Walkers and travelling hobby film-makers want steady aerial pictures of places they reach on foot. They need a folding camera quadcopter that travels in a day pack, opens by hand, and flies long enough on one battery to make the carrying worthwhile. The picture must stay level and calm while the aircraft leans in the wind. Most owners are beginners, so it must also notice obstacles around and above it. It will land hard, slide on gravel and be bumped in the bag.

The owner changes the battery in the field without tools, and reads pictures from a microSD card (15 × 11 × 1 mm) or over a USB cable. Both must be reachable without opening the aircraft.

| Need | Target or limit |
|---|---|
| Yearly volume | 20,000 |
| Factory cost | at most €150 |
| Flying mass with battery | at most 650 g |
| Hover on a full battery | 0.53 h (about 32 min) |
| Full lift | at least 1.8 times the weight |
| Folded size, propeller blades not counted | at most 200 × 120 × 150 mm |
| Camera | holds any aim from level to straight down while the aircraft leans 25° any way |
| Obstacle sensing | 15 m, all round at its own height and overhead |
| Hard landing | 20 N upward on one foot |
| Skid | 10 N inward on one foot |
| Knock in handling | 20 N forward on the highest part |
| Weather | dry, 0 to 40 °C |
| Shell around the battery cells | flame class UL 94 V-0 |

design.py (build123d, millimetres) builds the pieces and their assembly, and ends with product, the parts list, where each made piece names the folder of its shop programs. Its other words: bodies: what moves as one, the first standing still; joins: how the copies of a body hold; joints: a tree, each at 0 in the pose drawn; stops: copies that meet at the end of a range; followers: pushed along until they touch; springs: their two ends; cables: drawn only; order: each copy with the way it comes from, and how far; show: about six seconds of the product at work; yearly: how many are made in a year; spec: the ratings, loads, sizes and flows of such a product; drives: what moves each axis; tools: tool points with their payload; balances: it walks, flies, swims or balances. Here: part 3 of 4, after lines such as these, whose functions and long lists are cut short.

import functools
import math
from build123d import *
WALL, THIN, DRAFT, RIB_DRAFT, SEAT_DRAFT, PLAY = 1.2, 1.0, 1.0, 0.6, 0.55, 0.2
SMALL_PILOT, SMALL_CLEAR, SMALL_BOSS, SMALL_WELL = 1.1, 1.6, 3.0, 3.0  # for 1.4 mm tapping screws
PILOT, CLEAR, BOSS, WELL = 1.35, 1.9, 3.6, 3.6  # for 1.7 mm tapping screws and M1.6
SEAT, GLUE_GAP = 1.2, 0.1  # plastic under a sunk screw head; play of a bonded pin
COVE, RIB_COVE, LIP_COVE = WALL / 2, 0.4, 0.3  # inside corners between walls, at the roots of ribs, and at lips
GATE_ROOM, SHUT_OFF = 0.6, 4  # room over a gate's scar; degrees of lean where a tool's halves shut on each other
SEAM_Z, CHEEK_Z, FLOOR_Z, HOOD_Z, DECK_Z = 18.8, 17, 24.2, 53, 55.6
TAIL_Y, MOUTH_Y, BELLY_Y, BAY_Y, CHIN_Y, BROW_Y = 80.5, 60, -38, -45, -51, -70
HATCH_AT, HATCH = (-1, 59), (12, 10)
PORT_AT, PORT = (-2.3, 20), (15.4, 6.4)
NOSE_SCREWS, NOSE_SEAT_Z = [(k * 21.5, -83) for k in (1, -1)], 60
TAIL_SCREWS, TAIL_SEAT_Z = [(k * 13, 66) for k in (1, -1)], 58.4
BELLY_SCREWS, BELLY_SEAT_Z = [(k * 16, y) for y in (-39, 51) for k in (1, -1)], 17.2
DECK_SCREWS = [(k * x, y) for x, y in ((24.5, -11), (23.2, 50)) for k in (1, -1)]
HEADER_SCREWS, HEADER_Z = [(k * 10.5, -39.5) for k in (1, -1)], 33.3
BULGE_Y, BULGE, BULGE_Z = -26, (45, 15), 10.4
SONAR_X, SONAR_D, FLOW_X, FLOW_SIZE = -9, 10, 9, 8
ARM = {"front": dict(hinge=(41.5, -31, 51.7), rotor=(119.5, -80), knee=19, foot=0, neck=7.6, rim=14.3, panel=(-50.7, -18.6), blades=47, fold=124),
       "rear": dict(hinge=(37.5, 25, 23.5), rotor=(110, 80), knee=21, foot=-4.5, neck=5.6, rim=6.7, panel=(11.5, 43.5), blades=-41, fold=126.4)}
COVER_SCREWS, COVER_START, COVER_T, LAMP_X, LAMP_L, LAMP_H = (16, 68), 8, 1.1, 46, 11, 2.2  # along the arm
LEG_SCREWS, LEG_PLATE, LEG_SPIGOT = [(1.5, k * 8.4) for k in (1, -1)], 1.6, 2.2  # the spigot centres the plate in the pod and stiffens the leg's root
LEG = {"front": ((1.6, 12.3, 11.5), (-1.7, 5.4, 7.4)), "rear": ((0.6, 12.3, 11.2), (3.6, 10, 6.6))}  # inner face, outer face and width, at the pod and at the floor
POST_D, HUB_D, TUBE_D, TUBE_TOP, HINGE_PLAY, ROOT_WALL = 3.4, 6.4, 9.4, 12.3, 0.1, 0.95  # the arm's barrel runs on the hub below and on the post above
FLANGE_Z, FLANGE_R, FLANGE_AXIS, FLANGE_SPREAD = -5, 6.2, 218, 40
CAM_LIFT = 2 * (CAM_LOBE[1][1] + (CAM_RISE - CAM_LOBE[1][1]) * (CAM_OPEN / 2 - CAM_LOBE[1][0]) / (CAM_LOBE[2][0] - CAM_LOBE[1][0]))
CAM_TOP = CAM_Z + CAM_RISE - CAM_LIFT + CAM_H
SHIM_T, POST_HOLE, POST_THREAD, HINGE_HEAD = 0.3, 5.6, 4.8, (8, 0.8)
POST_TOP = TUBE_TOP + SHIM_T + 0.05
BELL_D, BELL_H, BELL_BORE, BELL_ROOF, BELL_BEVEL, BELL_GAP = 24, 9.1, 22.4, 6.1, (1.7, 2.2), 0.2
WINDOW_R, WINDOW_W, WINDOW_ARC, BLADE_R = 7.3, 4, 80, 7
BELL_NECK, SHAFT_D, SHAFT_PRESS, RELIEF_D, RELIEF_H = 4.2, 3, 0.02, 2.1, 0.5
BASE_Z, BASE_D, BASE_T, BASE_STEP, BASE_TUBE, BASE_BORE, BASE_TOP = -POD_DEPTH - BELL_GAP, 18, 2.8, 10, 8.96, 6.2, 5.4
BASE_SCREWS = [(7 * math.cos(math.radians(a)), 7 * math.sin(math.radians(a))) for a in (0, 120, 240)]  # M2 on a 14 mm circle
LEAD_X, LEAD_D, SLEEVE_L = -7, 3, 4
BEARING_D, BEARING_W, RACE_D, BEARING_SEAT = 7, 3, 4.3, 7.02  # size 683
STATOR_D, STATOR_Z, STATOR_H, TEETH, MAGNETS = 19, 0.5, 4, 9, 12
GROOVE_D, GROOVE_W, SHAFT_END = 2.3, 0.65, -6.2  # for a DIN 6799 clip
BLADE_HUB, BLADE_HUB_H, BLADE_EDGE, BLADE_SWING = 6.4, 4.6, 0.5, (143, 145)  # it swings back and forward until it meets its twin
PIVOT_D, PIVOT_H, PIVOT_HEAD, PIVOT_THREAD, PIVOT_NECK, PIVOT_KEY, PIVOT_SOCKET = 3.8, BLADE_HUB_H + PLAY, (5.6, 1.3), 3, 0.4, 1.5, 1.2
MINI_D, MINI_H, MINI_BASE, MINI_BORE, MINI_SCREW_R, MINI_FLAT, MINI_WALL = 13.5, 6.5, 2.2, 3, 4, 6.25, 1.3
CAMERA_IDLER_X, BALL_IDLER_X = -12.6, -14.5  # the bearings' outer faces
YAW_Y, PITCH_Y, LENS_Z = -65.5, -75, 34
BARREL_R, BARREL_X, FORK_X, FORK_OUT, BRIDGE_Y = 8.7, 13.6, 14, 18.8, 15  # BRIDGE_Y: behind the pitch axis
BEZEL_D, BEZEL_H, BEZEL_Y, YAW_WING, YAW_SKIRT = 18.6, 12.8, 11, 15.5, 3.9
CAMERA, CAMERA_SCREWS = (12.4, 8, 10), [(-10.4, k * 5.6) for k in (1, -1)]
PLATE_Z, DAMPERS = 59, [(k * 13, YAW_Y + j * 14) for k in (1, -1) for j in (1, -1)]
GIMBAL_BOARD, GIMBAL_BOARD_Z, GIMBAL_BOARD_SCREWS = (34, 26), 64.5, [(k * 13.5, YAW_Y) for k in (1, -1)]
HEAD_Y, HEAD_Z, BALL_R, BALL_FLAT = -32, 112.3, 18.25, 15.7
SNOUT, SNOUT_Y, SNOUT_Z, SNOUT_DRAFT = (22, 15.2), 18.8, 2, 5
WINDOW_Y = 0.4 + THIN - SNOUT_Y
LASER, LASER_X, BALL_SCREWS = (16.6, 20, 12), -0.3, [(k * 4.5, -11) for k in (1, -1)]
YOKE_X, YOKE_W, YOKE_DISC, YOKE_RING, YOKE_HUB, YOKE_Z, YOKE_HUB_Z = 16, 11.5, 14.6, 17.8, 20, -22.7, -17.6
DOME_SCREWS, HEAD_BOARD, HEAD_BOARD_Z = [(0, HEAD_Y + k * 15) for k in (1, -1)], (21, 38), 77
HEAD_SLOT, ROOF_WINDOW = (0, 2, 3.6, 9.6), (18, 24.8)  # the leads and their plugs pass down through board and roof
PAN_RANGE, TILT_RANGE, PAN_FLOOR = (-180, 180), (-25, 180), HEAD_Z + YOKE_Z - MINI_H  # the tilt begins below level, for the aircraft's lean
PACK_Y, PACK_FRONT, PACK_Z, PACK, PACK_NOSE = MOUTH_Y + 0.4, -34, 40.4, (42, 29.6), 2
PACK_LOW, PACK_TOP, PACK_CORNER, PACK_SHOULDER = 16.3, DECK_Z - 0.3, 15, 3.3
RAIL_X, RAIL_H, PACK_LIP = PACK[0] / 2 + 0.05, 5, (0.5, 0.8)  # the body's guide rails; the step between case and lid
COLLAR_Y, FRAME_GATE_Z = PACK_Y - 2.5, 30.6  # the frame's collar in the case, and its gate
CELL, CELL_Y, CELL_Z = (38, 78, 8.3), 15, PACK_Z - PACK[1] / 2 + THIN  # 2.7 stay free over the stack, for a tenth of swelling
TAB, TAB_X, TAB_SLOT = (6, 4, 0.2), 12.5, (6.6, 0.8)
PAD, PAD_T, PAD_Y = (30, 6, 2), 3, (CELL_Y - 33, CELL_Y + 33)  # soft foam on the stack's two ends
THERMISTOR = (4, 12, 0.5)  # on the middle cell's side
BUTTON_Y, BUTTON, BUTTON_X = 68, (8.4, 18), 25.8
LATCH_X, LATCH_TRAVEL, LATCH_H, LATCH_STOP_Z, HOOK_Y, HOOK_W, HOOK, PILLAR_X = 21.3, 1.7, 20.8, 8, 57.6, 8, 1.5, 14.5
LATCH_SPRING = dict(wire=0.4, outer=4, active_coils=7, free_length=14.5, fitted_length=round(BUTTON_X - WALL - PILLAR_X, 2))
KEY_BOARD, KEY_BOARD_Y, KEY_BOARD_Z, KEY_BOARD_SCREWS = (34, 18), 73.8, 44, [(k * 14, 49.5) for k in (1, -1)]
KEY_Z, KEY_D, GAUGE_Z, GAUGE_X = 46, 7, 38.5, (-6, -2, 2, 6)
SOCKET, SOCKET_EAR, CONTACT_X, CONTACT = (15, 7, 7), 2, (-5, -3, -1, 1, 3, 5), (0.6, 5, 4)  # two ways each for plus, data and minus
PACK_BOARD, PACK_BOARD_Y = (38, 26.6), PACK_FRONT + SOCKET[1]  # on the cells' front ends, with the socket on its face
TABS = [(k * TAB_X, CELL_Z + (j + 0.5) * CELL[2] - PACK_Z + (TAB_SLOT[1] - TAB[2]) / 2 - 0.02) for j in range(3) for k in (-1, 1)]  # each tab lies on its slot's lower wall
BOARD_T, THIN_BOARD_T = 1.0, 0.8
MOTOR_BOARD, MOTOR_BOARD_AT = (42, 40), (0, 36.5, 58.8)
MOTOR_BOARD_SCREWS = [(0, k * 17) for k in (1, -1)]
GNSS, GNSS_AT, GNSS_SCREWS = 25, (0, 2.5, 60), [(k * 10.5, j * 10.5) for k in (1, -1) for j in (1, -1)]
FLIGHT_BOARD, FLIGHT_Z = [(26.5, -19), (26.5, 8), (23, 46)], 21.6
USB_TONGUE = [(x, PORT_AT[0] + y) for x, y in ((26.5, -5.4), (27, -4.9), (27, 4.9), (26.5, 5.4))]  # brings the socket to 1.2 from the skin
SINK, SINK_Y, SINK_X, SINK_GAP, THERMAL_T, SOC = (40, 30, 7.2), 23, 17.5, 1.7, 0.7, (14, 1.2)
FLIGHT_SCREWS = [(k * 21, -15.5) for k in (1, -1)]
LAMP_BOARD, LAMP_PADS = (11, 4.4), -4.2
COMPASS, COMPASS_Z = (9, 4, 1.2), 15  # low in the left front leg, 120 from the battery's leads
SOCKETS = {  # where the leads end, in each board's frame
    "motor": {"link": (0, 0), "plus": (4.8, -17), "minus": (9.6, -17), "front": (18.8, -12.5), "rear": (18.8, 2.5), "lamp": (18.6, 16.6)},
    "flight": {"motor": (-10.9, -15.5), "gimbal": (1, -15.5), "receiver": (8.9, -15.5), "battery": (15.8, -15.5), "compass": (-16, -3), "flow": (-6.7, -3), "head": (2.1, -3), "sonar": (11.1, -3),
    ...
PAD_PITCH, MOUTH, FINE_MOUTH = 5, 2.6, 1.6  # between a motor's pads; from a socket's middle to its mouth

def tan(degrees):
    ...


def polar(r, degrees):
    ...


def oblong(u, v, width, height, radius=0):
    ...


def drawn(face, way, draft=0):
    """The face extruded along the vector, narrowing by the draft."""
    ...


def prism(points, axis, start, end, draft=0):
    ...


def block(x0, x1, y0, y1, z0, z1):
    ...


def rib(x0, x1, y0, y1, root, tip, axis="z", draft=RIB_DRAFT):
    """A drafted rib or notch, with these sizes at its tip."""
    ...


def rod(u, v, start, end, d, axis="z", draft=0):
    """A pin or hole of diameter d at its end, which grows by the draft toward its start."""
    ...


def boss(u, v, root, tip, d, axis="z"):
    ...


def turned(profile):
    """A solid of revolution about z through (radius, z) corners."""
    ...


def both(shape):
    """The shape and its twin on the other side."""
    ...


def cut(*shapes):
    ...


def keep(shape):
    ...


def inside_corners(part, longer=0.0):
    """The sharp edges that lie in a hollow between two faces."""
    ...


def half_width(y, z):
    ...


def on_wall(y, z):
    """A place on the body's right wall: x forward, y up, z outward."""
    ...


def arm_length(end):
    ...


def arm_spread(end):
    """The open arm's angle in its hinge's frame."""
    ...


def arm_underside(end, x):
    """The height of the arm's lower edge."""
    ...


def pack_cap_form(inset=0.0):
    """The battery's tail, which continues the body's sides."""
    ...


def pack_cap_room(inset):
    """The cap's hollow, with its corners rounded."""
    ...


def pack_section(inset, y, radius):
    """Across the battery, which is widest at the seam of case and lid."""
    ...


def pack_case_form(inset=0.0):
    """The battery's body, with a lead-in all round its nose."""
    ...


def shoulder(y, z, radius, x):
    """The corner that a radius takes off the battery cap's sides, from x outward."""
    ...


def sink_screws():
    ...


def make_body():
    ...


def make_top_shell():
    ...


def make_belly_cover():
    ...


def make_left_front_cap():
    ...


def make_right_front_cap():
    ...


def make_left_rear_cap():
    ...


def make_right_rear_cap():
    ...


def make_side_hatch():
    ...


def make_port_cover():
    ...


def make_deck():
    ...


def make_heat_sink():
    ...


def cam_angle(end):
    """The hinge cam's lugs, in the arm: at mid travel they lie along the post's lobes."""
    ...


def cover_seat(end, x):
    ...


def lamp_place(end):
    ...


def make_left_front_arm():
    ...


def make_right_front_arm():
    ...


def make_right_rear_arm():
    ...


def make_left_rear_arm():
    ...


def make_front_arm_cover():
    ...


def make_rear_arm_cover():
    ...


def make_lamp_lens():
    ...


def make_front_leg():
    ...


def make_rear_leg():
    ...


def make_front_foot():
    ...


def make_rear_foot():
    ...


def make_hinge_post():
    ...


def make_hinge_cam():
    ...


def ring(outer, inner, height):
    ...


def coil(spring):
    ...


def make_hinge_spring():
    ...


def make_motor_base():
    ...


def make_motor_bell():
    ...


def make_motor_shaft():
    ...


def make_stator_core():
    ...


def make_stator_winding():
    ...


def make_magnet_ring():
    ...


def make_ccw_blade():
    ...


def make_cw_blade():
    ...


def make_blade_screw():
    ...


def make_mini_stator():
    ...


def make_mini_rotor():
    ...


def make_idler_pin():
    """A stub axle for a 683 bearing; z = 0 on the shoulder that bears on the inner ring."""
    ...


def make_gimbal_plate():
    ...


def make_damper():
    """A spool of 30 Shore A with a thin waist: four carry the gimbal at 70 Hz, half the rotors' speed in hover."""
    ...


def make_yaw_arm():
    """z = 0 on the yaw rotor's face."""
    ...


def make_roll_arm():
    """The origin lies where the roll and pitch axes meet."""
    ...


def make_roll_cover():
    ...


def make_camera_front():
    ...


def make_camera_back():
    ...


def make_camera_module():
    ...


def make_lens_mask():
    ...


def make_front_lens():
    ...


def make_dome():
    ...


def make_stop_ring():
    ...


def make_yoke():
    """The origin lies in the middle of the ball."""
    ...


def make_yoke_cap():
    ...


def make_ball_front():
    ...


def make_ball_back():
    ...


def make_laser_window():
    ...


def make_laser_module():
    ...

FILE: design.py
# ---------------------------------------------------------------- battery

def latch_notches():
    plan = PACK[0] / 2 - 3, LATCH_X + HOOK + 0.3, CELL_Y + CELL[1] / 2 + 0.5, PACK_Y + 2
    return [notch for k in (1, -1) for notch in both(rib(*plan, PACK_Z, PACK_Z + k * (HOOK_W / 2 + 0.3), draft=SHUT_OFF))]


def button_windows():
    return both(prism(oblong(BUTTON_Y, PACK_Z, BUTTON[0] + 0.5, BUTTON[1] + 0.5, 1.7), "x", LATCH_X - 0.5, 40))


def socket_notch():
    return rib(-(SOCKET[0] + PLAY) / 2, (SOCKET[0] + PLAY) / 2, PACK_FRONT - 1, PACK_FRONT + THIN + 0.2, PACK_Z, HEADER_Z, draft=SHUT_OFF)

def pack_half(way):
    """The battery's case (-1) or its lid (1)."""
    floor, wall, ends = CELL_Z - 0.5, PACK[0] / 2 - THIN, [CELL_Y + k * CELL[1] / 2 for k in (-1, 1)]
    lip = lambda play: both(block(wall - 2 * play, wall + PACK_LIP[0] + play / 2, PACK_FRONT + 4 - play, ends[1] - 1 + play, PACK_Z - 0.5, PACK_Z + PACK_LIP[1] + play))
    with BuildPart() as half:
        add(pack_case_form())
        keep(block(-30, 30, -40, 70, PACK_Z, PACK_Z + way * PACK[1]))
        cut(pack_case_form(THIN), *latch_notches())
        fillet([e for e in inside_corners(half.part, 1.5) if e.center().Y < PACK_FRONT + 2 * PACK_NOSE], COVE)
        if way > 0:
            cut(*lip(GLUE_GAP))
        else:  # a lead-in for the frame's collar, ribs at the cells' ends, and posts behind the socket's ears
            room = pack_case_form(THIN / 2)
            chamfer([e for e in half.edges() if e.center().Y > PACK_Y - 0.5 and e.length > 1.5 and room.is_inside(e @ 0.5)], 0.3)
            ribs = [rib(TAB_X + 3.8, wall + 0.3, y + k * 0.2, y + k * 1.1, floor, PACK_Z - HOOK_W / 2 - 0.6) for y, k in zip(ends, (-1, 1))]
            ribs += [rib(SOCKET[0] / 2 + 0.3, SOCKET[0] / 2 + SOCKET_EAR, PACK_FRONT + 2.65, PACK_FRONT + 4.2, floor, PACK_Z - 1)]
            add([*lip(0), *(one & room for r in ribs for one in both(r))])
            fillet([e for e in inside_corners(half.part, 5) if e.center().Z < PACK_Z - 1], RIB_COVE)
            cut(socket_notch())
    return half.part


def make_battery_case():
    return pack_half(-1)


def make_battery_lid():
    return pack_half(1)


def cap_shoulders():
    return shoulder(PACK_Y, PACK_TOP, PACK_SHOULDER, half_width(PACK_Y, PACK_TOP) - WALL - 0.5)


def make_battery_cap():
    with BuildPart() as cap:
        add(pack_cap_form())
        fillet([e for e in cap.edges() if abs(e.center().X) > 15 and e.center().Y > PACK_Y + 1 and e.center().Z < PACK_TOP - 0.25], 1.2)
        cut(pack_cap_room(WALL), *cap_shoulders())
        # latch stops, board bosses, holes for the power key and charge lamps
        inside = [r for k in (1, -1) for r in both(rib(LATCH_X + 0.18, 26, PACK_Z + k * (BUTTON[1] / 2 + 0.5), PACK_Z + k * (BUTTON[1] / 2 + 1.4), TAIL_Y, PACK_Y + THIN, "y"))]
        inside += [boss(x, z, TAIL_Y, KEY_BOARD_Y + THIN_BOARD_T, SMALL_BOSS, "y") for x, z in KEY_BOARD_SCREWS]
        for feature in inside:
            add(feature & pack_cap_form(WALL / 2))
        cut(*button_windows(), *(rod(x, z, KEY_BOARD_Y, KEY_BOARD_Y + 4.8, SMALL_PILOT, "y") for x, z in KEY_BOARD_SCREWS))
        cut(rod(0, KEY_Z, KEY_BOARD_Y, 90, KEY_D + 0.4, "y"), *(rod(x, GAUGE_Z, KEY_BOARD_Y, 90, 1.7, "y") for x in GAUGE_X))
    return cap.part


def make_battery_frame():
    """Closes the cap, carries the case on a collar, seats the latch springs, and guides and stops the latches."""
    back, stop, collar = PACK_Y + THIN, LATCH_X - WALL - LATCH_TRAVEL, COLLAR_Y
    across = lambda x0, x1, z0, z1, tip: [r for k in (1, -1) for r in both(rib(x0, x1, PACK_Z + k * z0, PACK_Z + k * z1, back, tip, "y"))]
    with BuildPart() as frame:
        add(block(-30, 30, PACK_Y, back, 0, 60).fuse(*both(block(LATCH_X + 0.8, 30, PACK_Y, PACK_Y + PACK_SHOULDER, PACK_TOP - 4, 60))))
        keep(pack_cap_room(WALL + 0.02))
        add(drawn(Face(pack_section(THIN + GLUE_GAP / 2, PACK_Y, 1.4), [pack_section(2 * THIN + GLUE_GAP, PACK_Y, 0.6)]), Vector(0, collar - PACK_Y, 0)) & block(-30, 30, collar, PACK_Y, 0, PACK_Z + HOOK_W / 2))
        cut(prism(oblong(0, PACK_Z + 2, 22, 18, 2), "y", collar, back), *both(block(stop - PLAY, 30, collar, back, PACK_Z - HOOK_W / 2 - 0.3, PACK_Z + HOOK_W / 2 + 0.3)))
        add(boss(0, FRAME_GATE_Z, PACK_Y + 0.5, collar, 1.6, "y"))  # the gate's stub, which stands free in the case
        add(both(rib(PILLAR_X - 1.1, PILLAR_X - 0.1, PACK_Z - 3.4, PACK_Z + 3.4, back, KEY_BOARD_Y, "y")))
        add(across(PILLAR_X + 2, stop - 0.1, LATCH_STOP_Z - THIN / 2, LATCH_STOP_Z + THIN / 2, KEY_BOARD_Y - 2))
        add(across(PILLAR_X + 2, LATCH_X - 0.3, LATCH_H / 2 + 0.3, LATCH_H / 2 + 0.3 + THIN, KEY_BOARD_Y - 2))
        add(across(PILLAR_X + 2, PILLAR_X + 2 + THIN, LATCH_STOP_Z, LATCH_H / 2 + 0.7, KEY_BOARD_Y - 2))
        fillet(inside_corners(frame.part, 4.5), RIB_COVE)
    return frame.part


def make_latch():
    """x = 0 on the face that stops against the cap."""
    out, catch = BUTTON_X - LATCH_X, HOOK_Y - BUTTON_Y
    with BuildPart() as latch:
        with BuildSketch(Plane.YZ):
            RectangleRounded(BUTTON[0] + 2.2, LATCH_H, 1)
            with Locations((catch - 2.6, 0)):
                Rectangle(-catch, HOOK_W, align=(Align.MIN, Align.CENTER))
        extrude(amount=-WALL)
        with BuildSketch(Plane.YZ):
            RectangleRounded(*BUTTON, 1.5)
        extrude(amount=out, taper=DRAFT)
        chamfer(latch.edges().group_by(Axis.X)[-1], 1.2)
        # hook and spring pocket
        add(prism([(0, catch), (HOOK, catch), (HOOK, catch - 0.3), (0, catch - 2.6)], "z", -HOOK_W / 2, HOOK_W / 2))
        cut(*(prism(oblong(0, z, BUTTON[0] - 3, 4.5, 1), "x", -WALL, out - WALL, DRAFT) for z in (-5.4, 0, 5.4)))
    return latch.part


def make_latch_spring():
    return coil(LATCH_SPRING)


def make_power_key():
    """A key pad with four light guides; z = 0 on the board, y = 0 under the key."""
    rise = 3.3
    with BuildPart() as key:
        with BuildSketch():
            with Locations((0, -2.5)):
                RectangleRounded(19, 15, 1.5)
        extrude(amount=rise + 0.7)
        with BuildSketch():
            with Locations((0, -2.5)):
                Rectangle(16.6, 16)
        extrude(amount=rise - 0.1, mode=Mode.SUBTRACT)
        add([rod(0, 0, rise, rise + 2.4, KEY_D), rod(0, 0, rise, 2.05, 2.4), *(rod(x, GAUGE_Z - KEY_Z, rise, rise + 1.8, 1.5) for x in GAUGE_X)])
    return key.part


def make_cell():
    with BuildPart() as cell:
        with BuildSketch(Plane.XZ):
            RectangleRounded(CELL[0], CELL[2], 1.5, align=(Align.CENTER, Align.MIN))
        extrude(amount=CELL[1] / 2, both=True)
        with Locations(*((k * TAB_X, -(CELL[1] + TAB[1]) / 2, CELL[2] / 2) for k in (1, -1))):
            Box(*TAB)
    return cell.part


def make_cell_pad():
    with BuildPart() as pad:
        with BuildSketch():
            RectangleRounded(*PAD)
        extrude(amount=PAD_T)
    return pad.part


def make_battery_socket():
    """Its slots open in funnels, which catch the header's pointed blades 0.75 off their middle."""
    slot = CONTACT[0] + PLAY, CONTACT[2] + 3 * PLAY
    with BuildPart() as socket:
        Box(*SOCKET, align=(Align.CENTER, Align.MIN, Align.MIN))
        add(block(-SOCKET[0] / 2 - SOCKET_EAR, SOCKET[0] / 2 + SOCKET_EAR, THIN + 0.1, THIN + 1.5, 0, SOCKET[2]))
        for x in CONTACT_X:
            cut(prism(oblong(x, SOCKET[2] / 2, *slot), "y", 0, CONTACT[1] + 0.6), prism(oblong(x, SOCKET[2] / 2, slot[0] + 0.9, slot[1] + 0.9), "y", 0, 1, 28))
    return socket.part


def make_battery_header():
    ear, reach = HEADER_SCREWS[0][0], PACK_FRONT - HEADER_SCREWS[0][1]
    with BuildPart() as header:
        with BuildSketch():
            SlotCenterToCenter(2 * ear, 4.4)
            with PolarLocations(ear, 2):
                Circle(CLEAR / 2, mode=Mode.SUBTRACT)
        extrude(amount=WALL)
        add(block(-SOCKET[0] / 2, SOCKET[0] / 2, -2.2, reach, 0, SOCKET[2]))
        for x in CONTACT_X:
            section, tip = oblong(x, SOCKET[2] / 2, CONTACT[0], CONTACT[2]), reach + CONTACT[1]
            add([prism(section, "y", reach, tip - 1), prism(section, "y", tip - 1, tip, 12)])
    return header.part


# ---------------------------------------------------------------- boards and bought units

def board(corners, holes, thickness, hole=SMALL_CLEAR, slots=()):
    with BuildPart() as part:
        add(prism(corners, "z", 0, thickness))
        if holes:
            with Locations(*((x, y, thickness) for x, y in holes)):
                Hole(hole / 2)
        for x, y, width, height in slots:
            cut(prism(oblong(x, y, width, height, min(width, height) / 2 - 0.01), "z", 0, thickness))
    return part.part


BOARDS = {  # outline, mounting holes, thickness, hole
    "motor": (oblong(0, 0, *MOTOR_BOARD, 2), MOTOR_BOARD_SCREWS, BOARD_T, SMALL_CLEAR),
    "flight": ([FLIGHT_BOARD[0], *USB_TONGUE, *FLIGHT_BOARD[1:]] + [(-x, y) for x, y in FLIGHT_BOARD[::-1]], FLIGHT_SCREWS + sink_screws(), BOARD_T, SMALL_CLEAR),
    "gimbal": (oblong(0, 0, *GIMBAL_BOARD, 2), [(x, y - YAW_Y) for x, y in GIMBAL_BOARD_SCREWS], THIN_BOARD_T, SMALL_CLEAR),
    "head": (oblong(0, 0, *HEAD_BOARD, 6), [(x, y - HEAD_Y) for x, y in DOME_SCREWS], THIN_BOARD_T, CLEAR),
    "battery": (oblong(0, 0, *PACK_BOARD, 2), [], THIN_BOARD_T, SMALL_CLEAR),
    "key": (oblong(0, 0, *KEY_BOARD, 2), [(x, z - KEY_BOARD_Z) for x, z in KEY_BOARD_SCREWS], THIN_BOARD_T, SMALL_CLEAR),
    "lamp": (oblong(0, 0, *LAMP_BOARD, 0.6), [], THIN_BOARD_T, SMALL_CLEAR)}


def make_motor_board():
    return board(*BOARDS["motor"])


def make_flight_board():
    return board(*BOARDS["flight"])


def make_gimbal_board():
    return board(*BOARDS["gimbal"])


def make_head_board():
    return board(*BOARDS["head"], [HEAD_SLOT])


def make_battery_board():
    return board(*BOARDS["battery"], [(*at, *TAB_SLOT) for at in TABS])


def make_key_board():
    return board(*BOARDS["key"])


def make_lamp_board():
    return board(*BOARDS["lamp"])


def slab(length, width, height):
    with BuildPart() as part:
        Box(length, width, height, align=(Align.CENTER, Align.CENTER, Align.MIN))
    return part.part


def make_thermal_pad():
    return slab(SOC[0], SOC[0], THERMAL_T)


def make_receiver():
    with BuildPart() as receiver:
        add(board(oblong(0, 0, GNSS, GNSS, 1.5), GNSS_SCREWS, THIN_BOARD_T))
        add([prism(oblong(0, 0, 18, 18, 2), "z", THIN_BOARD_T, THIN_BOARD_T + 4), block(-7, 7, -7, 7, -2, 0), rod(0, 1.5, 4, THIN_BOARD_T + 4.6, 2.4)])
    return receiver.part


def make_sonar():
    with BuildPart() as sonar:
        add(turned([(0, 0.6), (SONAR_D / 2 - 1, 0.6), (SONAR_D / 2 - 1, 0), (SONAR_D / 2, 0), (SONAR_D / 2, 7), (0, 7)]))
    return sonar.part


def make_flow_camera():
    with BuildPart() as camera:
        add([slab(FLOW_SIZE, FLOW_SIZE, 5.5), rod(0, 0, 0, -0.8, 5)])
    return camera.part


def screw(d, length, head, height):
    """A pan head screw with a cross recess; the shank points to -z."""
    with BuildPart() as part:
        add(turned([(0, -length), (d * 0.35, -length), (d / 2, d * 0.15 - length), (d / 2, 0), (head / 2, 0), (head / 2, height * 0.45), (head * 0.32, height), (0, height)]))
        with BuildSketch(Plane.XY.offset(height)):
            Rectangle(head * 0.52, head * 0.13)
            Rectangle(head * 0.13, head * 0.52)
        extrude(amount=-height * 0.6, mode=Mode.SUBTRACT)
    return part.part


def wafer_screw(d, length, head, height):
    """A screw with a wide flat head."""
    with BuildPart() as part:
        add([screw(d, length, 2 * d, height), rod(0, 0, 0, height, head) - rod(0, 0, 0, height, 1.2 * d)])
    return part.part


def tapping_screw(d, length):
    head, height = {1.4: (2.7, 1.16), 1.7: (3.2, 1.41)}[d]
    with BuildPart() as part:
        add(screw(d, length, head, height))
        keep(turned([(0, -length), (0.15, -length), (d / 2, 0.8 * d - length), (head, 0.8 * d - length), (head, 2), (0, 2)]))
    return part.part


def make_clip():
    with BuildPart() as clip:
        with BuildSketch():
            Circle(3)
            Circle(GROOVE_D / 2, mode=Mode.SUBTRACT)
            Polygon((0, -0.97), (3, -0.97), (3, 0.97), (0, 0.97), align=None, mode=Mode.SUBTRACT)
        extrude(amount=0.6)
    return clip.part


# ---------------------------------------------------------------- places

UP, DOWN = Rot(0, 0, 0), Rot(0, 180, 0)
TO_X, FROM_X, TO_Y, FROM_Y = Rot(0, 90, 0), Rot(0, -90, 0), Rot(-90, 0, 0), Rot(90, 0, 0)  # where z points
CORNERS = [("left front", "front", 1), ("right front", "front", -1), ("left rear", "rear", 1), ("right rear", "rear", -1)]
ENDS = [end for _, end, _ in CORNERS]
HANDS = [side if end == "front" else -side for _, end, side in CORNERS]  # 1: the arm folds anticlockwise and its rotor turns clockwise
HINGES = [Pos(side * ARM[end]["hinge"][0], *ARM[end]["hinge"][1:]) * Rot(0, 0, 90 - 90 * side) for _, end, side in CORNERS]
ARMS = [at * Rot(0, 0, hand * arm_spread(end)) for at, hand, end in zip(HINGES, HANDS, ENDS)]
POSTS = [at * Rot(0, 0, hand * FLANGE_AXIS) for at, hand in zip(HINGES, HANDS)]
CAMS = [at * Rot(0, 0, hand * cam_angle(end)) for at, hand, end in zip(ARMS, HANDS, ENDS)]
LAMPS = [at * lamp_place(end) for at, end in zip(ARMS, ENDS)]
LEGS = [at * Pos(arm_length(end), 0, -ARM[end]["hinge"][2]) for at, end in zip(ARMS, ENDS)]
MOTORS = [at * Pos(arm_length(end), 0, ARM[end]["rim"] + BELL_GAP) for at, end in zip(ARMS, ENDS)]
ROTORS = [Pos(at.position) * Rot(0, 0, side * ARM[end]["blades"]) for at, (_, end, side) in zip(MOTORS, CORNERS)]
BLADES = [[at * Rot(0, 0, a) * Pos(BLADE_R, 0, BELL_H) for a in (0, 180)] for at in ROTORS]
ROTOR_BEARINGS = [at * Pos(0, 0, z) for at in MOTORS for z in (BASE_Z, BASE_TOP - BEARING_W)]
LENS, BALL, YAW = Pos(0, PITCH_Y, LENS_Z), Pos(0, HEAD_Y, HEAD_Z), Pos(0, YAW_Y, PLATE_Z)
ROLL = LENS * Pos(0, BRIDGE_Y + MINI_H) * FROM_Y
PITCH, PAN, TILT = LENS * Pos(FORK_X) * FROM_X, Pos(0, HEAD_Y, PAN_FLOOR), BALL * Pos(YOKE_X) * FROM_X
MINI_STATORS = [YAW * DOWN, ROLL, PITCH, PAN, TILT * Rot(0, 0, 90)]
MINI_ROTORS = [YAW * DOWN, ROLL * Rot(0, 0, 90), PITCH, PAN * Rot(0, 0, 90), TILT]
MINI_SCREWS = [at * Pos(k * MINI_SCREW_R, 0, -(WALL if at is MINI_STATORS[0] else MINI_WALL)) * DOWN for at in MINI_STATORS for k in (1, -1)]
MINI_SCREWS += [MINI_ROTORS[n] * Pos(k * MINI_SCREW_R, 0, MINI_H + MINI_WALL) for n in (0, 1, 3) for k in (1, -1)]
IDLERS = [LENS * Pos(CAMERA_IDLER_X) * TO_X, BALL * Pos(BALL_IDLER_X) * TO_X]
WINDOW = BALL * Pos(0, WINDOW_Y, SNOUT_Z) * FROM_Y
LATCHES = [Pos(0, BUTTON_Y, PACK_Z) * turn * Pos(LATCH_X) for turn in (UP, DOWN)]
PACK_BOARD_AT, KEY_BOARD_AT = Pos(0, PACK_BOARD_Y + THIN_BOARD_T, PACK_Z) * FROM_Y, Pos(0, KEY_BOARD_Y, KEY_BOARD_Z) * TO_Y * Rot(0, 0, 180)
THERMISTOR_AT = Pos(-CELL[0] / 2, CELL_Y - CELL[1] / 4, CELL_Z + 1.5 * CELL[2]) * FROM_X
FLIGHT_AT, GIMBAL_BOARD_AT, HEAD_BOARD_AT = Pos(0, 0, FLIGHT_Z) * DOWN, Pos(0, YAW_Y, GIMBAL_BOARD_Z), Pos(0, HEAD_Y, HEAD_BOARD_Z)
LAMP_BOARDS = [at * Pos(0, 0, LAMP_H + THIN_BOARD_T) * Rot(180, 0, 0) for at in LAMPS]
SENSOR_Z = BULGE_Z + WALL
ANTENNA, ANTENNA_Z = (30, 3.4, 0.4), 35


def on_leg_wall(z):
    """Flat inside a front leg, on its inner wall; x points down the leg."""
    lean = (LEG["front"][0][0] - LEG["front"][1][0]) / ARM["front"]["hinge"][2]
    return Pos(LEG["front"][1][0] + THIN + lean * z, 0, z) * Rot(0, 90 + math.degrees(math.atan(lean)), 0)


ANTENNAS, COMPASS_AT = [at * on_leg_wall(ANTENNA_Z) for at in LEGS[:2]], LEGS[0] * on_leg_wall(COMPASS_Z)


if __name__ == "__main__":
    small_screw, long_screw, shell_screw, dome_screw = tapping_screw(1.4, 4), tapping_screw(1.4, 7), tapping_screw(1.7, 5), tapping_screw(1.7, 8)
    m2_screw, mini_screw, pin = screw(2, 4, 4, 1.6), screw(1.6, 3, 3.2, 1.3), make_idler_pin()
    inner_ring, outer_ring = ring(RACE_D, SHAFT_D, BEARING_W), ring(BEARING_D, RACE_D, BEARING_W)
    hinge_post, hinge_cam, hinge_spring = make_hinge_post(), make_hinge_cam(), make_hinge_spring()
    hinge_shim, hinge_screw, shaft_shim, clip = ring(HINGE_HEAD[0], POST_D + HINGE_PLAY, SHIM_T), wafer_screw(2, 4, *HINGE_HEAD), ring(RACE_D, SHAFT_D + 0.1, SHIM_T), make_clip()
    front_cover, rear_cover, lamp_lens, lamp_board = make_front_arm_cover(), make_rear_arm_cover(), make_lamp_lens(), make_lamp_board()
    front_leg, rear_leg, front_foot, rear_foot, antenna = make_front_leg(), make_rear_leg(), make_front_foot(), make_rear_foot(), slab(*ANTENNA)
    motor_base, bell, shaft, core, winding, magnets = make_motor_base(), make_motor_bell(), make_motor_shaft(), make_stator_core(), make_stator_winding(), make_magnet_ring()
    cw_blade, ccw_blade, blade_screw, sleeve = make_cw_blade(), make_ccw_blade(), make_blade_screw(), ring(LEAD_D, LEAD_D - 0.6, SLEEVE_L)
    mini_stator, mini_rotor, damper, roll_cover, yoke_cap = make_mini_stator(), make_mini_rotor(), make_damper(), make_roll_cover(), make_yoke_cap()
    latch, latch_spring, cell, cell_pad = make_latch(), make_latch_spring(), make_cell(), make_cell_pad()
    assembly = Compound(children=[
        Location() * make_body(),  # Body-1
        Location() * make_top_shell(),  # Top shell-1
        Location() * make_belly_cover(),  # Belly cover-1
        Location() * make_left_front_cap(),  # Left front hinge cap-1
        Location() * make_right_front_cap(),  # Right front hinge cap-1
        Location() * make_left_rear_cap(),  # Left rear hinge cap-1
        Location() * make_right_rear_cap(),  # Right rear hinge cap-1
        on_wall(*HATCH_AT) * make_side_hatch(),  # Side hatch-1
        on_wall(*PORT_AT) * make_port_cover(),  # Port cover-1
        Location() * make_deck(),  # Deck-1
        *[Pos(x, y, z - SEAT) * DOWN * shell_screw for spots, z in ((NOSE_SCREWS, NOSE_SEAT_Z), (TAIL_SCREWS, TAIL_SEAT_Z)) for x, y in spots],  # Roof screw
        *[Pos(x, y, BELLY_SEAT_Z - SEAT) * DOWN * shell_screw for x, y in BELLY_SCREWS],  # Belly screw
        *[Pos(x, y, DECK_Z + WALL) * small_screw for x, y in DECK_SCREWS],  # Deck screw
        Pos(0, HEADER_SCREWS[0][1], HEADER_Z) * make_battery_header(),  # Battery header-1
        *[Pos(x, y, HEADER_Z + WALL) * shell_screw for x, y in HEADER_SCREWS],  # Header screw
        Pos(MOTOR_BOARD_AT) * make_motor_board(),  # Motor board-1
        *[Pos(MOTOR_BOARD_AT) * Pos(x, y, BOARD_T) * small_screw for x, y in MOTOR_BOARD_SCREWS],  # Motor board screw
        Pos(GNSS_AT) * make_receiver(),  # Satellite receiver-1
        *[Pos(GNSS_AT) * Pos(x, y, THIN_BOARD_T) * small_screw for x, y in GNSS_SCREWS],  # Receiver screw
        FLIGHT_AT * make_flight_board(),  # Flight board-1
        *[FLIGHT_AT * Pos(x, y, BOARD_T) * small_screw for x, y in FLIGHT_SCREWS],  # Flight board screw
        FLIGHT_AT * Pos(0, SINK_Y, BOARD_T) * slab(SOC[0], *SOC),  # Video processor-1
        FLIGHT_AT * Pos(0, SINK_Y, BOARD_T + SINK_GAP - THERMAL_T) * make_thermal_pad(),  # Thermal pad-1
        FLIGHT_AT * Pos(0, SINK_Y, BOARD_T) * make_heat_sink(),  # Heat sink-1
        *[FLIGHT_AT * Pos(x, y, BOARD_T + SINK_GAP + 1.3) * long_screw for x, y in sink_screws()],  # Heat sink screw
        Pos(SONAR_X, BULGE_Y, SENSOR_Z) * make_sonar(),  # Ultrasonic altimeter-1
        Pos(FLOW_X, BULGE_Y, SENSOR_Z) * make_flow_camera(),  # Flow camera-1
        ARMS[0] * make_left_front_arm(),  # Left front arm-1
        ARMS[1] * make_right_front_arm(),  # Right front arm-1
        ARMS[2] * make_left_rear_arm(),  # Left rear arm-1
        ARMS[3] * make_right_rear_arm(),  # Right rear arm-1
        *[at * hinge_post for at in POSTS],  # Hinge post
        *[at * Pos(*polar(FLANGE_R, k * FLANGE_SPREAD), FLANGE_Z - 1) * DOWN * shell_screw for at in POSTS for k in (1, -1)],  # Flange screw
        *[at * hinge_cam for at in CAMS],  # Hinge cam
        *[at * Pos(0, 0, CAM_TOP) * hinge_spring for at in ARMS],  # Hinge spring
        *[at * Pos(0, 0, TUBE_TOP) * hinge_shim for at in HINGES],  # Hinge shim
        *[at * Pos(0, 0, POST_TOP) * hinge_screw for at in HINGES],  # Hinge screw
        *[at * front_cover for at in ARMS[:2]],  # Front arm cover
        *[at * rear_cover for at in ARMS[2:]],  # Rear arm cover
        *[at * Pos(x, 0, cover_seat(end, x) - SEAT) * DOWN * small_screw for at, end in zip(ARMS, ENDS) for x in COVER_SCREWS],  # Cover screw
        *[at * lamp_lens for at in LAMPS],  # Lamp lens
        *[at * lamp_board for at in LAMP_BOARDS],  # Lamp board
        *[at * front_leg for at in LEGS[:2]],  # Front leg
        *[at * rear_leg for at in LEGS[2:]],  # Rear leg
        *[at * front_foot for at in LEGS[:2]],  # Front foot
        *[at * rear_foot for at in LEGS[2:]],  # Rear foot
        *[at * antenna for at in ANTENNAS],  # Antenna
        COMPASS_AT * slab(*COMPASS),  # Compass-1
        *[at * Pos(arm_length(end) + x, y, ARM[end]["foot"] + 2.4 - SEAT) * DOWN * small_screw for at, end in zip(ARMS, ENDS) for x, y in LEG_SCREWS],  # Leg screw
        *[at * motor_base for at in MOTORS],  # Motor base
        *[at * Pos(x, y, BASE_Z - WALL) * DOWN * m2_screw for at in MOTORS for x, y in BASE_SCREWS],  # Motor screw
        *[at * Pos(LEAD_X, 0, BASE_Z - 1.1) * sleeve for at in MOTORS],  # Lead sleeve
        *[at * core for at in MOTORS],  # Stator core
        *[at * winding for at in MOTORS],  # Stator winding
        *[at * outer_ring for at in ROTOR_BEARINGS + IDLERS],  # Bearing outer ring
        *[at * inner_ring for at in ROTOR_BEARINGS + IDLERS],  # Bearing inner ring
        *[at * bell for at in ROTORS],  # Motor bell
        *[at * magnets for at in ROTORS],  # Magnet ring
        *[at * shaft for at in ROTORS],  # Motor shaft
        *[at * Pos(0, 0, BASE_Z - SHIM_T) * shaft_shim for at in ROTORS],  # Shaft shim
        *[at * Pos(0, 0, BASE_Z - SHIM_T - 0.6) * clip for at in ROTORS],  # Shaft clip
        *[at * cw_blade for at in BLADES[0] + BLADES[3]],  # Clockwise blade
        *[at * ccw_blade for at in BLADES[1] + BLADES[2]],  # Anticlockwise blade
        *[at * blade_screw for pair in BLADES for at in pair],  # Blade screw
        *[Pos(x, y, HOOD_Z + WALL) * damper for x, y in DAMPERS],  # Damper
        YAW * make_gimbal_plate(),  # Gimbal plate-1
        GIMBAL_BOARD_AT * make_gimbal_board(),  # Gimbal board-1
        *[Pos(x, y, GIMBAL_BOARD_Z + THIN_BOARD_T) * small_screw for x, y in GIMBAL_BOARD_SCREWS],  # Gimbal board screw
        *[at * mini_stator for at in MINI_STATORS],  # Axis motor stator
        *[at * mini_rotor for at in MINI_ROTORS],  # Axis motor rotor
        *[at * mini_screw for at in MINI_SCREWS],  # Axis motor screw
        YAW * Pos(0, 0, -MINI_H) * make_yaw_arm(),  # Yaw arm-1
        LENS * make_roll_arm(),  # Roll arm-1
        *[LENS * turn * Pos(FORK_OUT - 0.9) * roll_cover for turn in (UP, DOWN)],  # Roll arm cover
        *[at * pin for at in IDLERS],  # Idler pin
        LENS * make_camera_front(),  # Camera front-1
        LENS * make_camera_back(),  # Camera back-1
        *[LENS * Pos(x, SEAT, z) * TO_Y * small_screw for x, z in CAMERA_SCREWS],  # Camera screw
        LENS * make_camera_module(),  # Camera module-1
        LENS * Pos(0, 1.2 - BEZEL_Y) * FROM_Y * make_front_lens(),  # Front lens-1
        LENS * Pos(0, 1.1 - BEZEL_Y) * make_lens_mask(),  # Lens mask-1
        Location() * make_dome(),  # Dome-1
        PAN * make_stop_ring(),  # Stop ring-1
        HEAD_BOARD_AT * make_head_board(),  # Head board-1
        *[Pos(x, y, 73.6) * DOWN * dome_screw for x, y in DOME_SCREWS],  # Dome screw
        BALL * make_yoke(),  # Yoke-1
        *[BALL * Rot(0, 0, a) * yoke_cap for a in (0, 180)],  # Yoke cap
        BALL * make_ball_front(),  # Ball front-1
        BALL * make_ball_back(),  # Ball back-1
        *[BALL * Pos(x, SEAT, z) * TO_Y * small_screw for x, z in BALL_SCREWS],  # Ball screw
        WINDOW * make_laser_window(),  # Laser window-1
        WINDOW * make_laser_module(),  # Laser module-1
        Location() * make_battery_case(),  # Battery case-1
        Location() * make_battery_lid(),  # Battery lid-1
        Location() * make_battery_cap(),  # Battery cap-1
        Location() * make_battery_frame(),  # Battery frame-1
        *[Pos(0, CELL_Y, CELL_Z + k * CELL[2]) * cell for k in range(3)],  # Cell
        *[Pos(0, y, CELL_Z + 3 * CELL[2]) * cell_pad for y in PAD_Y],  # Cell pad
        THERMISTOR_AT * slab(*THERMISTOR),  # Thermistor-1
        Pos(0, PACK_FRONT, HEADER_Z) * make_battery_socket(),  # Battery socket-1
        PACK_BOARD_AT * make_battery_board(),  # Battery board-1
        KEY_BOARD_AT * make_key_board(),  # Key board-1
        *[Pos(x, KEY_BOARD_Y, z) * FROM_Y * small_screw for x, z in KEY_BOARD_SCREWS],  # Battery board screw
        KEY_BOARD_AT * Pos(0, KEY_Z - KEY_BOARD_Z, THIN_BOARD_T) * make_power_key(),  # Power key-1
        *[at * latch for at in LATCHES],  # Battery latch
        *[at * Pos(PILLAR_X - LATCH_X) * TO_X * latch_spring for at in LATCHES],  # Latch spring
    ])


# ---------------------------------------------------------------- product

GREY, DARK, BLACK = "#6d7074 paint", "#3a3b3e plastic", "#1c1c1e plastic"


def made(name, material, finish, **more):
    return {name: {"folder": name.lower().replace(" ", "_"), "material": material, "finish": finish, **more}}


def bought(name, what, **more):
    return {name: {"bought": what, **more}}


def tapped(d, pitch, spans, male=False):
    return [{"male": male, "d": d, "pitch": pitch, "from": a, "to": b} for a, b in spans]


AXIS_MOTOR = "hollow-shaft brushless gimbal motor 1305, 12 V 2 W, with two ball bearings, a two-pole sensor magnet and two linear Hall sensors (absolute over a turn), and a 7-core fine-wire lead"

CAMERA_UNIT = "4K CMOS camera module with lens and inertial sensor, 3.3 V 0.6 W, with a micro-coaxial lead"
STATOR = "wound stator 1904, 9 slots, 1500 rpm/V, 11.4 V 5 A"
PIECES = {}
for entry in [
    *(made(name, "PC-ABS", GREY) for name in ("Body", "Top shell", "Belly cover", "Front arm cover", "Rear arm cover", "Front leg", "Rear leg", "Dome", "Yoke", "Yoke cap", "Ball front", "Ball back")),
    *(made(f"{name.capitalize()} hinge cap", "PC-ABS", GREY) for name, _, _ in CORNERS),
    *(made(f"{name.capitalize()} arm", "PA6-GF30", GREY) for name, _, _ in CORNERS),
    made("Side hatch", "TPE", "#6d7074 plastic"), made("Port cover", "TPE", DARK), made("Front foot", "TPE", "#55575a plastic"), made("Rear foot", "TPE", "#55575a plastic"),
    made("Deck", "PC-ABS", BLACK), made("Stop ring", "acetal (POM)", BLACK), made("Heat sink", "aluminium 6063-T6", "black anodised aluminium"), made("Lamp lens", "PC", "#d9d9dc plastic"),
    made("Hinge post", "stainless steel 420", "steel", threads=tapped(2, 0.4, [([0, 0, POST_TOP], [0, 0, POST_TOP - POST_THREAD])])),
    made("Hinge cam", "stainless steel 420", "steel"), made("Hinge spring", "spring steel", "steel"), made("Latch spring", "stainless steel 304", "steel"),
    made("Motor base", "aluminium 6061-T6", "black anodised aluminium", threads=tapped(2, 0.4, [([x, y, BASE_Z], [x, y, BASE_Z + BASE_T]) for x, y in BASE_SCREWS])),
    made("Motor bell", "aluminium 6061-T6", "aluminium", threads=tapped(2, 0.4, [([k * BLADE_R, 0, BELL_H - RELIEF_H], [k * BLADE_R, 0, BELL_ROOF]) for k in (1, -1)])),
    made("Motor shaft", "stainless steel 420", "steel"), made("Idler pin", "stainless steel 304", "steel"),
    made("Clockwise blade", "PA6-GF30", DARK), made("Anticlockwise blade", "PA6-GF30", DARK),
    made("Blade screw", "bolt steel 23MnB4", "blackened steel", threads=tapped(2, 0.4, [([0, 0, -PIVOT_NECK], [0, 0, -PIVOT_THREAD])], True)),
    made("Damper", "silicone", BLACK), *(made(name, "PA6-GF30", DARK) for name in ("Gimbal plate", "Yaw arm", "Roll arm", "Roll arm cover")),
    made("Camera front", "PC-ABS", DARK), made("Camera back", "PC-ABS", DARK), made("Lens mask", "PC-ABS", "#0c0c0d plastic"), made("Laser window", "PC", BLACK),
    made("Battery case", "PC-ABS V0", "#6d7074 plastic"), made("Battery lid", "PC-ABS V0", "#6d7074 plastic"), made("Battery cap", "PC-ABS V0", GREY), made("Battery frame", "PC-ABS V0", BLACK),
    made("Battery latch", "PC-ABS V0", "#6d7074 plastic"), made("Power key", "silicone", "#9a9c9f plastic"), made("Cell pad", "foam", BLACK),  # the key's silicone is a V-0 grade
    *(made(f"{name.capitalize()} board", "FR4", "green plastic") for name in BOARDS),
    *(bought(f"{name} screw", "TAPPING 1.7x5") for name in ("Roof", "Belly", "Header", "Flange")), bought("Dome screw", "TAPPING 1.7x8"), bought("Heat sink screw", "TAPPING 1.4x7"),
    *(bought(f"{name} screw", "TAPPING 1.4x4") for name in ("Deck", "Motor board", "Receiver", "Flight board", "Cover", "Leg", "Gimbal board", "Camera", "Ball", "Battery board")),
    bought("Motor screw", "ISO7045 M2x4"), bought("Axis motor screw", "ISO7045 M1.6x3"),
    bought("Hinge screw", "wafer head screw M2x4, head 8 x 0.8", finish="zinc steel", grams=0.4, threads=tapped(2, 0.4, [([0, 0, 0], [0, 0, -4])], True)),
    bought("Bearing outer ring", "BEARING 683"), bought("Bearing inner ring", "BEARING 683"), bought("Shaft clip", "DIN6799 2.3"),
    bought("Hinge shim", "acetal shim washer 3.5 x 8 x 0.3", material="acetal (POM)", finish="white plastic", grams=0.02),
    bought("Shaft shim", "brass shim washer 3.1 x 4.3 x 0.3", material="brass C260", finish="brass", grams=0.02),
    bought("Lead sleeve", "PVC insulating sleeve 2.4 x 3, 105 deg C, cut 4 long", material="PVC", finish="black rubber", grams=0.01),
    bought("Stator core", STATOR, finish="blackened steel", grams=3.3), bought("Stator winding", STATOR, finish="copper", grams=3),
    bought("Magnet ring", "12-pole NdFeB magnet ring in a steel flux ring, 22.4 x 19.5 x 5", finish="steel", grams=3.3),
    bought("Axis motor stator", AXIS_MOTOR, finish="black anodised aluminium", grams=2, threads=tapped(1.6, 0.35, [([k * MINI_SCREW_R, 0, 0], [k * MINI_SCREW_R, 0, 2.4]) for k in (1, -1)])),
    bought("Axis motor rotor", AXIS_MOTOR, finish="black anodised aluminium", grams=1.8, threads=tapped(1.6, 0.35, [([k * MINI_SCREW_R, 0, MINI_H], [k * MINI_SCREW_R, 0, 4.2]) for k in (1, -1)])),
    bought("Camera module", CAMERA_UNIT, finish="#45464a plastic", grams=4), bought("Front lens", CAMERA_UNIT, material="glass", finish="clear", grams=0.05),
    bought("Laser module", "time-of-flight laser range module, 20 m, class 1, 5 V 0.5 W", finish="#101012 plastic", grams=6),
    bought("Satellite receiver", "GPS and GLONASS receiver with patch antenna, 5 V 0.2 W", finish="#d8b8a0 plastic", grams=9),
    bought("Compass", "three-axis compass module, 3.3 V 0.01 W", finish="green plastic", grams=0.2),
    bought("Ultrasonic altimeter", "ultrasonic altimeter, 40 kHz, 5 V 0.1 W", finish=BLACK, grams=1.5),
    bought("Flow camera", "optical flow camera module, 3.3 V 0.1 W", finish=BLACK, grams=0.8),
    bought("Antenna", "2.4 GHz flexible dipole antenna", finish=BLACK, grams=0.3),
    bought("Video processor", "video processor chip, BGA 14 x 14, 2.5 W", finish=BLACK, grams=0.6),
    bought("Thermal pad", "self-adhesive soft thermal pad 14 x 14 x 0.7", material="silicone", finish="#7fb2e0 plastic", grams=0.3),
    bought("Cell", "lithium polymer pouch cell 833878, 3.8 V 3100 mAh 10 C", finish="aluminium", grams=56),
    bought("Thermistor", "self-adhesive film thermistor, NTC 10k", finish="#b5651d plastic", grams=0.05),
    bought("Battery socket", "blade battery socket for a circuit board, 6 ways, 25 A", finish=BLACK, grams=1.5),
    bought("Battery header", "blade battery header, 6 ways, 25 A", finish=BLACK, grams=1.8),
]:
    PIECES.update(entry)


def copies(name, count=1, first=0):
    return [f"{name}-{first + k + 1}" for k in range(count)]


def ones(*names):
    return [f"{name}-1" for name in names]


def xyz(place, *point):
    return [round(v, 3) for v in (place * Pos(*point or (0, 0, 0))).position]


def put(what, way=None, travel=25, **more):
    return {"put": [what] if isinstance(what, str) else what, **({"from": list(way), "travel": travel} if way else {}), **more}


def group(name, *steps):
    return {"group": name, "steps": list(steps)}


def hinge(name, on, place, axis, **more):
    return {"name": name, "type": "hinge", "on": on, "moves": name, "at": xyz(place), "axis": list(axis), **more}


def cable(d, finish, *runs):
    """A lead through corners (x, y, z) or (x, y, z, radius), given in runs of (body, place, corners)."""
    spots = [(body, Vector(xyz(place, *p[:3])), p[3] if len(p) > 3 else 3.2 * d) for body, place, corners in runs for p in corners]
    ways = [(b[1] - a[1]).normalized() for a, b in zip(spots, spots[1:])]
    through = [(spots[0][0], spots[0][1], ways[0])]
    for (body, p, radius), before, after in zip(spots[1:], ways, ways[1:]):
        run = max(radius * tan(before.get_angle(after) / 2), 0.5)
        through += [(body, p - before * run, before), (body, p + after * run, after)]
    through.append((spots[-1][0], spots[-1][1], ways[-1]))
    return {"d": d, "finish": finish, "through": [[body, [round(v, 3) for v in p], [round(v, 3) for v in way]] for body, p, way in through]}


def pair(d, *runs):
    """Supply and return, side by side."""
    return [cable(d, finish, *((body, Pos(k * 0.36 * d, k * 0.36 * d, k * 0.36 * d) * place, corners) for body, place, corners in runs)) for k, finish in ((1, "red rubber"), (-1, "black rubber"))]


ABOVE, BELOW, LEFT, RIGHT, AHEAD, BEHIND = (0, 0, 1), (0, 0, -1), (1, 0, 0), (-1, 0, 0), (0, -1, 0), (0, 1, 0)
BODIES, JOINS, JOINTS, STOPS, FOLLOWERS, SPRINGS, DRIVES, CABLES, ORDER = {"body": []}, [], [], [], [], [], [], [], [put("Body-1")]
# A rotor hovers at 8,000 rpm and 0.016 N m; its 5 A give 0.032 N m, 11,500 rpm and 2.9 N, twice its share of the weight.
ROTOR_RPM, ROTOR_THRUST, AXIS_TORQUE = 11500, 2.9, dict(rated=0.003, peak=0.005)
STOWED = {"front": 0, "rear": 58}  # how far the blades point away from a folding arm
WIRE_Y, WIRE_Z, WIRE_PITCH, WRAP_R, LOOM_Z = 2.8, 3, 1.1, 5.25, 63.4  # along the arm, round its barrel, and over the deck


def stowed(n):
    """Rotor and blades as they are turned before an arm is folded."""
    name, end, hand = CORNERS[n][0], ENDS[n], HANDS[n]
    swing = ARMS[n].orientation.Z - ROTORS[n].orientation.Z + hand * STOWED[end]
    if end == "front":
        return {f"{name} rotor": round((-hand * swing) % 180, 1)}
    turn = (-hand * (swing + 90)) % 180
    way = 1 if abs((swing + 90 + hand * turn + 180) % 360 - 180) < 90 else -1
    return {f"{name} rotor": round(turn, 1), f"{name} blade 1": way * 85, f"{name} blade 2": -way * 85}


def folded(end):
    return {f"{name} arm": ARM[end]["fold"] for name, which, _ in CORNERS if which == end}


def arm_lead(n, level, lane=WIRE_Y):
    """Round the hinge barrel into the arm's channel."""
    hand, z = HANDS[n], WIRE_Z + level * WIRE_PITCH
    wrap = [(x, hand * y, z, WRAP_R - 0.25) for x, y in (polar(WRAP_R / math.cos(math.radians(25)), angle) for angle in (130, 80))]
    return f"{CORNERS[n][0]} arm", ARMS[n], [*wrap, (5.1, hand * WIRE_Y, z), (ARM[ENDS[n]]["knee"], hand * lane, z)]


def slot_level(end, level):
    return ARM[end]["hinge"][2] + WIRE_Z + level * WIRE_PITCH


def board_lead(n, level):
    """From the motor board's pads to an arm's slot; the fourth lead is the lamp's."""
    end, side = CORNERS[n][1:]
    x, y = SOCKETS["motor"][end if level < 3 else "lamp"]
    y = MOTOR_BOARD_AT[1] + (y + level * PAD_PITCH if level < 3 else y if end == "rear" else -y)
    if end == "front":
        lane, z = (20.6 - 1.2 * level, LOOM_Z + 1.1 * level) if level < 3 else (20.6, LOOM_Z - 1.1)
        turn = level if level < 3 else -1
        way = [(lane, 12, z), (lane, -28.5 - 1.6 * turn, z), (24.4, -33.6 - 1.1 * turn, slot_level(end, level))]
    else:
        lane, z = (22.7 + 1.1 * level, LOOM_Z + 0.6 * level) if level < 3 else (25.2, LOOM_Z - 1.1)
        way = [(lane, 24.8 + 1.2 * (level // 3), height) for height in (z, slot_level(end, level))]
    return "body", UP, [(side * p[0], *p[1:]) for p in [(x, y, MOTOR_BOARD_AT[2] + BOARD_T), (x, y, z), *way]]


def mouth(board_name, socket, height, reach=MOUTH, way=(0, -1)):
    """The mouth of a side-entry socket, and a point on the lead's straight way out."""
    x, y = SOCKETS[board_name][socket]
    return [(x + way[0] * out, y + way[1] * out, BOARDS[board_name][2] + height) for out in (reach, reach + 3.2)]


def from_flight_board(socket, height, *corners, reach=MOUTH):
    return ("body", FLIGHT_AT, mouth("flight", socket, height, reach)), ("body", UP, corners)


STOWED_REAR = {**stowed(2), **stowed(3)}
for n, (name, end, side) in enumerate(CORNERS):
    one = lambda piece: f"{piece}-{n + 1}"
    paired = lambda piece: f"{end.capitalize()} {piece}-{n % 2 + 1}"
    hand, length, low = HANDS[n], arm_length(end), ARM[end]["foot"]
    arm_name, cam_name, rotor_name, arm_copy = f"{name} arm", f"{name} cam", f"{name} rotor", f"{name.capitalize()} arm-1"
    blades = copies("Clockwise blade" if hand > 0 else "Anticlockwise blade", 2, 2 * (n // 2))
    outer, inner = copies("Bearing outer ring", 2, 2 * n), copies("Bearing inner ring", 2, 2 * n)
    motor_screws, cover_screws, leg_screws = copies("Motor screw", 3, 3 * n), copies("Cover screw", 2, 2 * n), copies("Leg screw", 2, 2 * n)
    stator, aerial, compass = [one("Stator core"), one("Stator winding")], [one("Antenna")] if end == "front" else [], [] if n else ["Compass-1"]
    BODIES[arm_name] = [arm_copy, paired("arm cover"), paired("leg"), paired("foot"), *map(one, ("Lamp lens", "Lamp board", "Motor base", "Lead sleeve", "Hinge spring")), *stator, *aerial, *compass, *outer, *motor_screws, *cover_screws, *leg_screws]
    BODIES[cam_name] = [one("Hinge cam")]
    BODIES[rotor_name] = [*map(one, ("Motor bell", "Magnet ring", "Motor shaft", "Shaft shim", "Shaft clip")), *inner, *copies("Blade screw", 2, 2 * n)]
    # The shaft is ground k5, a light press in the inner rings. Glue on a screw is medium thread locker; on a bearing, retaining compound.
    locked = ("Motor bell", copies("Blade screw", 2, 2 * n)), ("Motor base", motor_screws), ("Hinge post", [one("Hinge screw")])
    JOINS += [[one("Motor shaft"), one("Motor bell"), "press"], [one("Magnet ring"), one("Motor bell"), "glue"], [stator[0], one("Motor base"), "glue"], [one("Lead sleeve"), one("Motor base"), "glue"],
              *([ring_copy, one("Motor base"), "glue"] for ring_copy in outer), *([ring_copy, one("Motor shaft"), "press"] for ring_copy in inner),
              *([copy, one(into), "glue"] for into, screws in locked for copy in screws),
              [paired("foot"), paired("leg"), "press"], [one("Lamp board"), one("Lamp lens"), "glue"], *([copy, paired("leg"), "glue"] for copy in aerial + compass)]
    after = stowed(n) if end == "rear" else {**STOWED_REAR, **folded("rear"), **stowed(n)}
    JOINTS += [hinge(arm_name, "body", HINGES[n], (0, 0, hand), range=[0, ARM[end]["fold"]], after=after, lifted=True, holds_by=[one("Hinge cam"), one("Hinge post")]),
               {"name": cam_name, "type": "slide", "on": arm_name, "moves": cam_name, "at": xyz(HINGES[n]), "axis": list(ABOVE), "range": [-0.15, round(CAM_LIFT, 1) + 0.05]},
               hinge(rotor_name, arm_name, MOTORS[n], (0, 0, -hand))]
    for k, copy in enumerate(blades):
        BODIES[f"{name} blade {k + 1}"] = [copy]
        JOINTS.append(hinge(f"{name} blade {k + 1}", rotor_name, BLADES[n][k], ABOVE, range=sorted((hand * BLADE_SWING[0], -hand * BLADE_SWING[1]))))
    STOPS += [{"joint": arm_name, "at": angle, "between": [arm_copy, "Body-1"]} for angle in (0, ARM[end]["fold"])]
    FOLLOWERS.append({"joint": cam_name, "between": [one("Hinge cam"), one("Hinge post")], "toward": -1})
    SPRINGS.append({"copy": one("Hinge spring"), "from": [cam_name, xyz(ARMS[n], 0, 0, CAM_TOP)], "to": [arm_name, xyz(ARMS[n], 0, 0, TUBE_TOP - WALL)]})
    DRIVES.append({"joint": rotor_name, "by": [stator[0], one("Magnet ring")], "rated": 0.02, "peak": 0.032, "speed": ROTOR_RPM * 6})
    for k in range(3):
        x, y = polar(0.6, 120 * k - 60)
        rise = [(COVER_SCREWS[1] + 2, hand * WIRE_Y, arm_underside(end, COVER_SCREWS[1]) + WIRE_Z + k * WIRE_PITCH), (length + LEAD_X + x, hand * y, low + 2.2 + (0.8 if end == "front" else 0.4) * k)]
        CABLES.append(cable(1, "black rubber", board_lead(n, k), arm_lead(n, k), (arm_name, ARMS[n], rise), (arm_name, MOTORS[n], [(LEAD_X + x, hand * y, STATOR_Z - 1.3)])))
    CABLES.append(cable(0.6, "black rubber", board_lead(n, 3), arm_lead(n, 3), (arm_name, LAMP_BOARDS[n], [(-12, 0, -0.3), (LAMP_PADS, 0, -0.3)])))
    if aerial:
        x, y = SOCKETS["flight"]["antenna"]
        belly_way = [(x + 1.5, y, 19.5), (22, y, 19.5), (22, 30, 16.5), (22, -20, 15.4), (22.4, -31, 15.4), (25.8, -31, 21), (25.8, -31, slot_level(end, 4))]
        CABLES.append(cable(0.8, "grey rubber", ("body", UP, [(side * p[0], *p[1:]) for p in belly_way]), arm_lead(n, 4, 3.7),
                            (arm_name, ARMS[n], [(length - 14, hand * 3.7, 4.8), (length - 4, hand * 2.6, 4.2), (length + 3.9, 0, 4.2)]), (arm_name, ANTENNAS[n], [(2 - ANTENNA[0] / 2, 0, ANTENNA[2] + 0.4)])))
    if compass:
        CABLES.append(cable(0.7, "black rubber", *from_flight_board("compass", 0.9, (16, -12, 16.6), (23.2, -29.6, 19.4), (23.2, -29.6, slot_level(end, 4.8)), (30, -29.6, slot_level(end, 4.8)), reach=FINE_MOUTH),
                            arm_lead(n, 4.8, 3.7), (arm_name, ARMS[n], [(length - 14, 3.7, 5.7), (length - 4, 3.4, 5.2), (length + 6, 2, 5.2)]), (arm_name, COMPASS_AT, [(-14, 1, 1.6), (0, 1, COMPASS[2] + 0.35)])))
    clip_side = [round(v, 3) for v in -ROTORS[n].x_axis.direction]
    # Each bearing is pressed on by its inner ring, with the shaft's top on the anvil; its outer ring only slides into the base.
    ORDER += [group(rotor_name, put(one("Motor bell")), put(one("Motor shaft"), ABOVE), put([outer[1], inner[1]], BELOW), put(one("Magnet ring"), BELOW)),
              group(f"{name} motor", put(one("Motor base")), put(stator, ABOVE), put(one("Lead sleeve"), BELOW),
                    put(f"@{rotor_name}", ABOVE), put([outer[0], inner[0]], BELOW), put(one("Shaft shim"), BELOW), put(one("Shaft clip"), clip_side)),
              group(f"{name} lamp", put(one("Lamp lens")), put(one("Lamp board"), ABOVE)),
              group(f"{name} leg", put(paired("leg")), *(put(copy, [round(-v, 4) for v in ANTENNAS[n].x_axis.direction], 50) for copy in compass + aerial), put(paired("foot"), BELOW)),
              group(arm_name, put(arm_copy), put(f"@{name} motor", ABOVE), put(motor_screws, BELOW), put(f"@{name} lamp", BELOW), put(paired("arm cover"), BELOW), put(cover_screws, BELOW),
                    put(f"@{name} leg", BELOW), put(leg_screws, BELOW, 60), put(one("Hinge spring"), BELOW), put(one("Hinge cam"), BELOW)),
              put(f"@{arm_name}", ABOVE, 80), put(one("Hinge post"), BELOW, 55), put(copies("Flange screw", 2, 2 * n), BELOW),
              put(one("Hinge shim"), ABOVE, 45), put(one("Hinge screw"), ABOVE, 45), put(f"{name.capitalize()} hinge cap-1", ABOVE, 50)]

# Gimbal, head and battery
AXES = ["yaw", "roll", "pitch", "pan", "tilt"]
STATORS, ROTOR_CUPS = (dict(zip(AXES, copies(f"Axis motor {part}", 5))) for part in ("stator", "rotor"))
STATOR_SCREWS = {axis: copies("Axis motor screw", 2, 2 * k) for k, axis in enumerate(AXES)}
ROTOR_SCREWS = {axis: copies("Axis motor screw", 2, 10 + 2 * k) for k, axis in enumerate(("yaw", "roll", "pan"))}
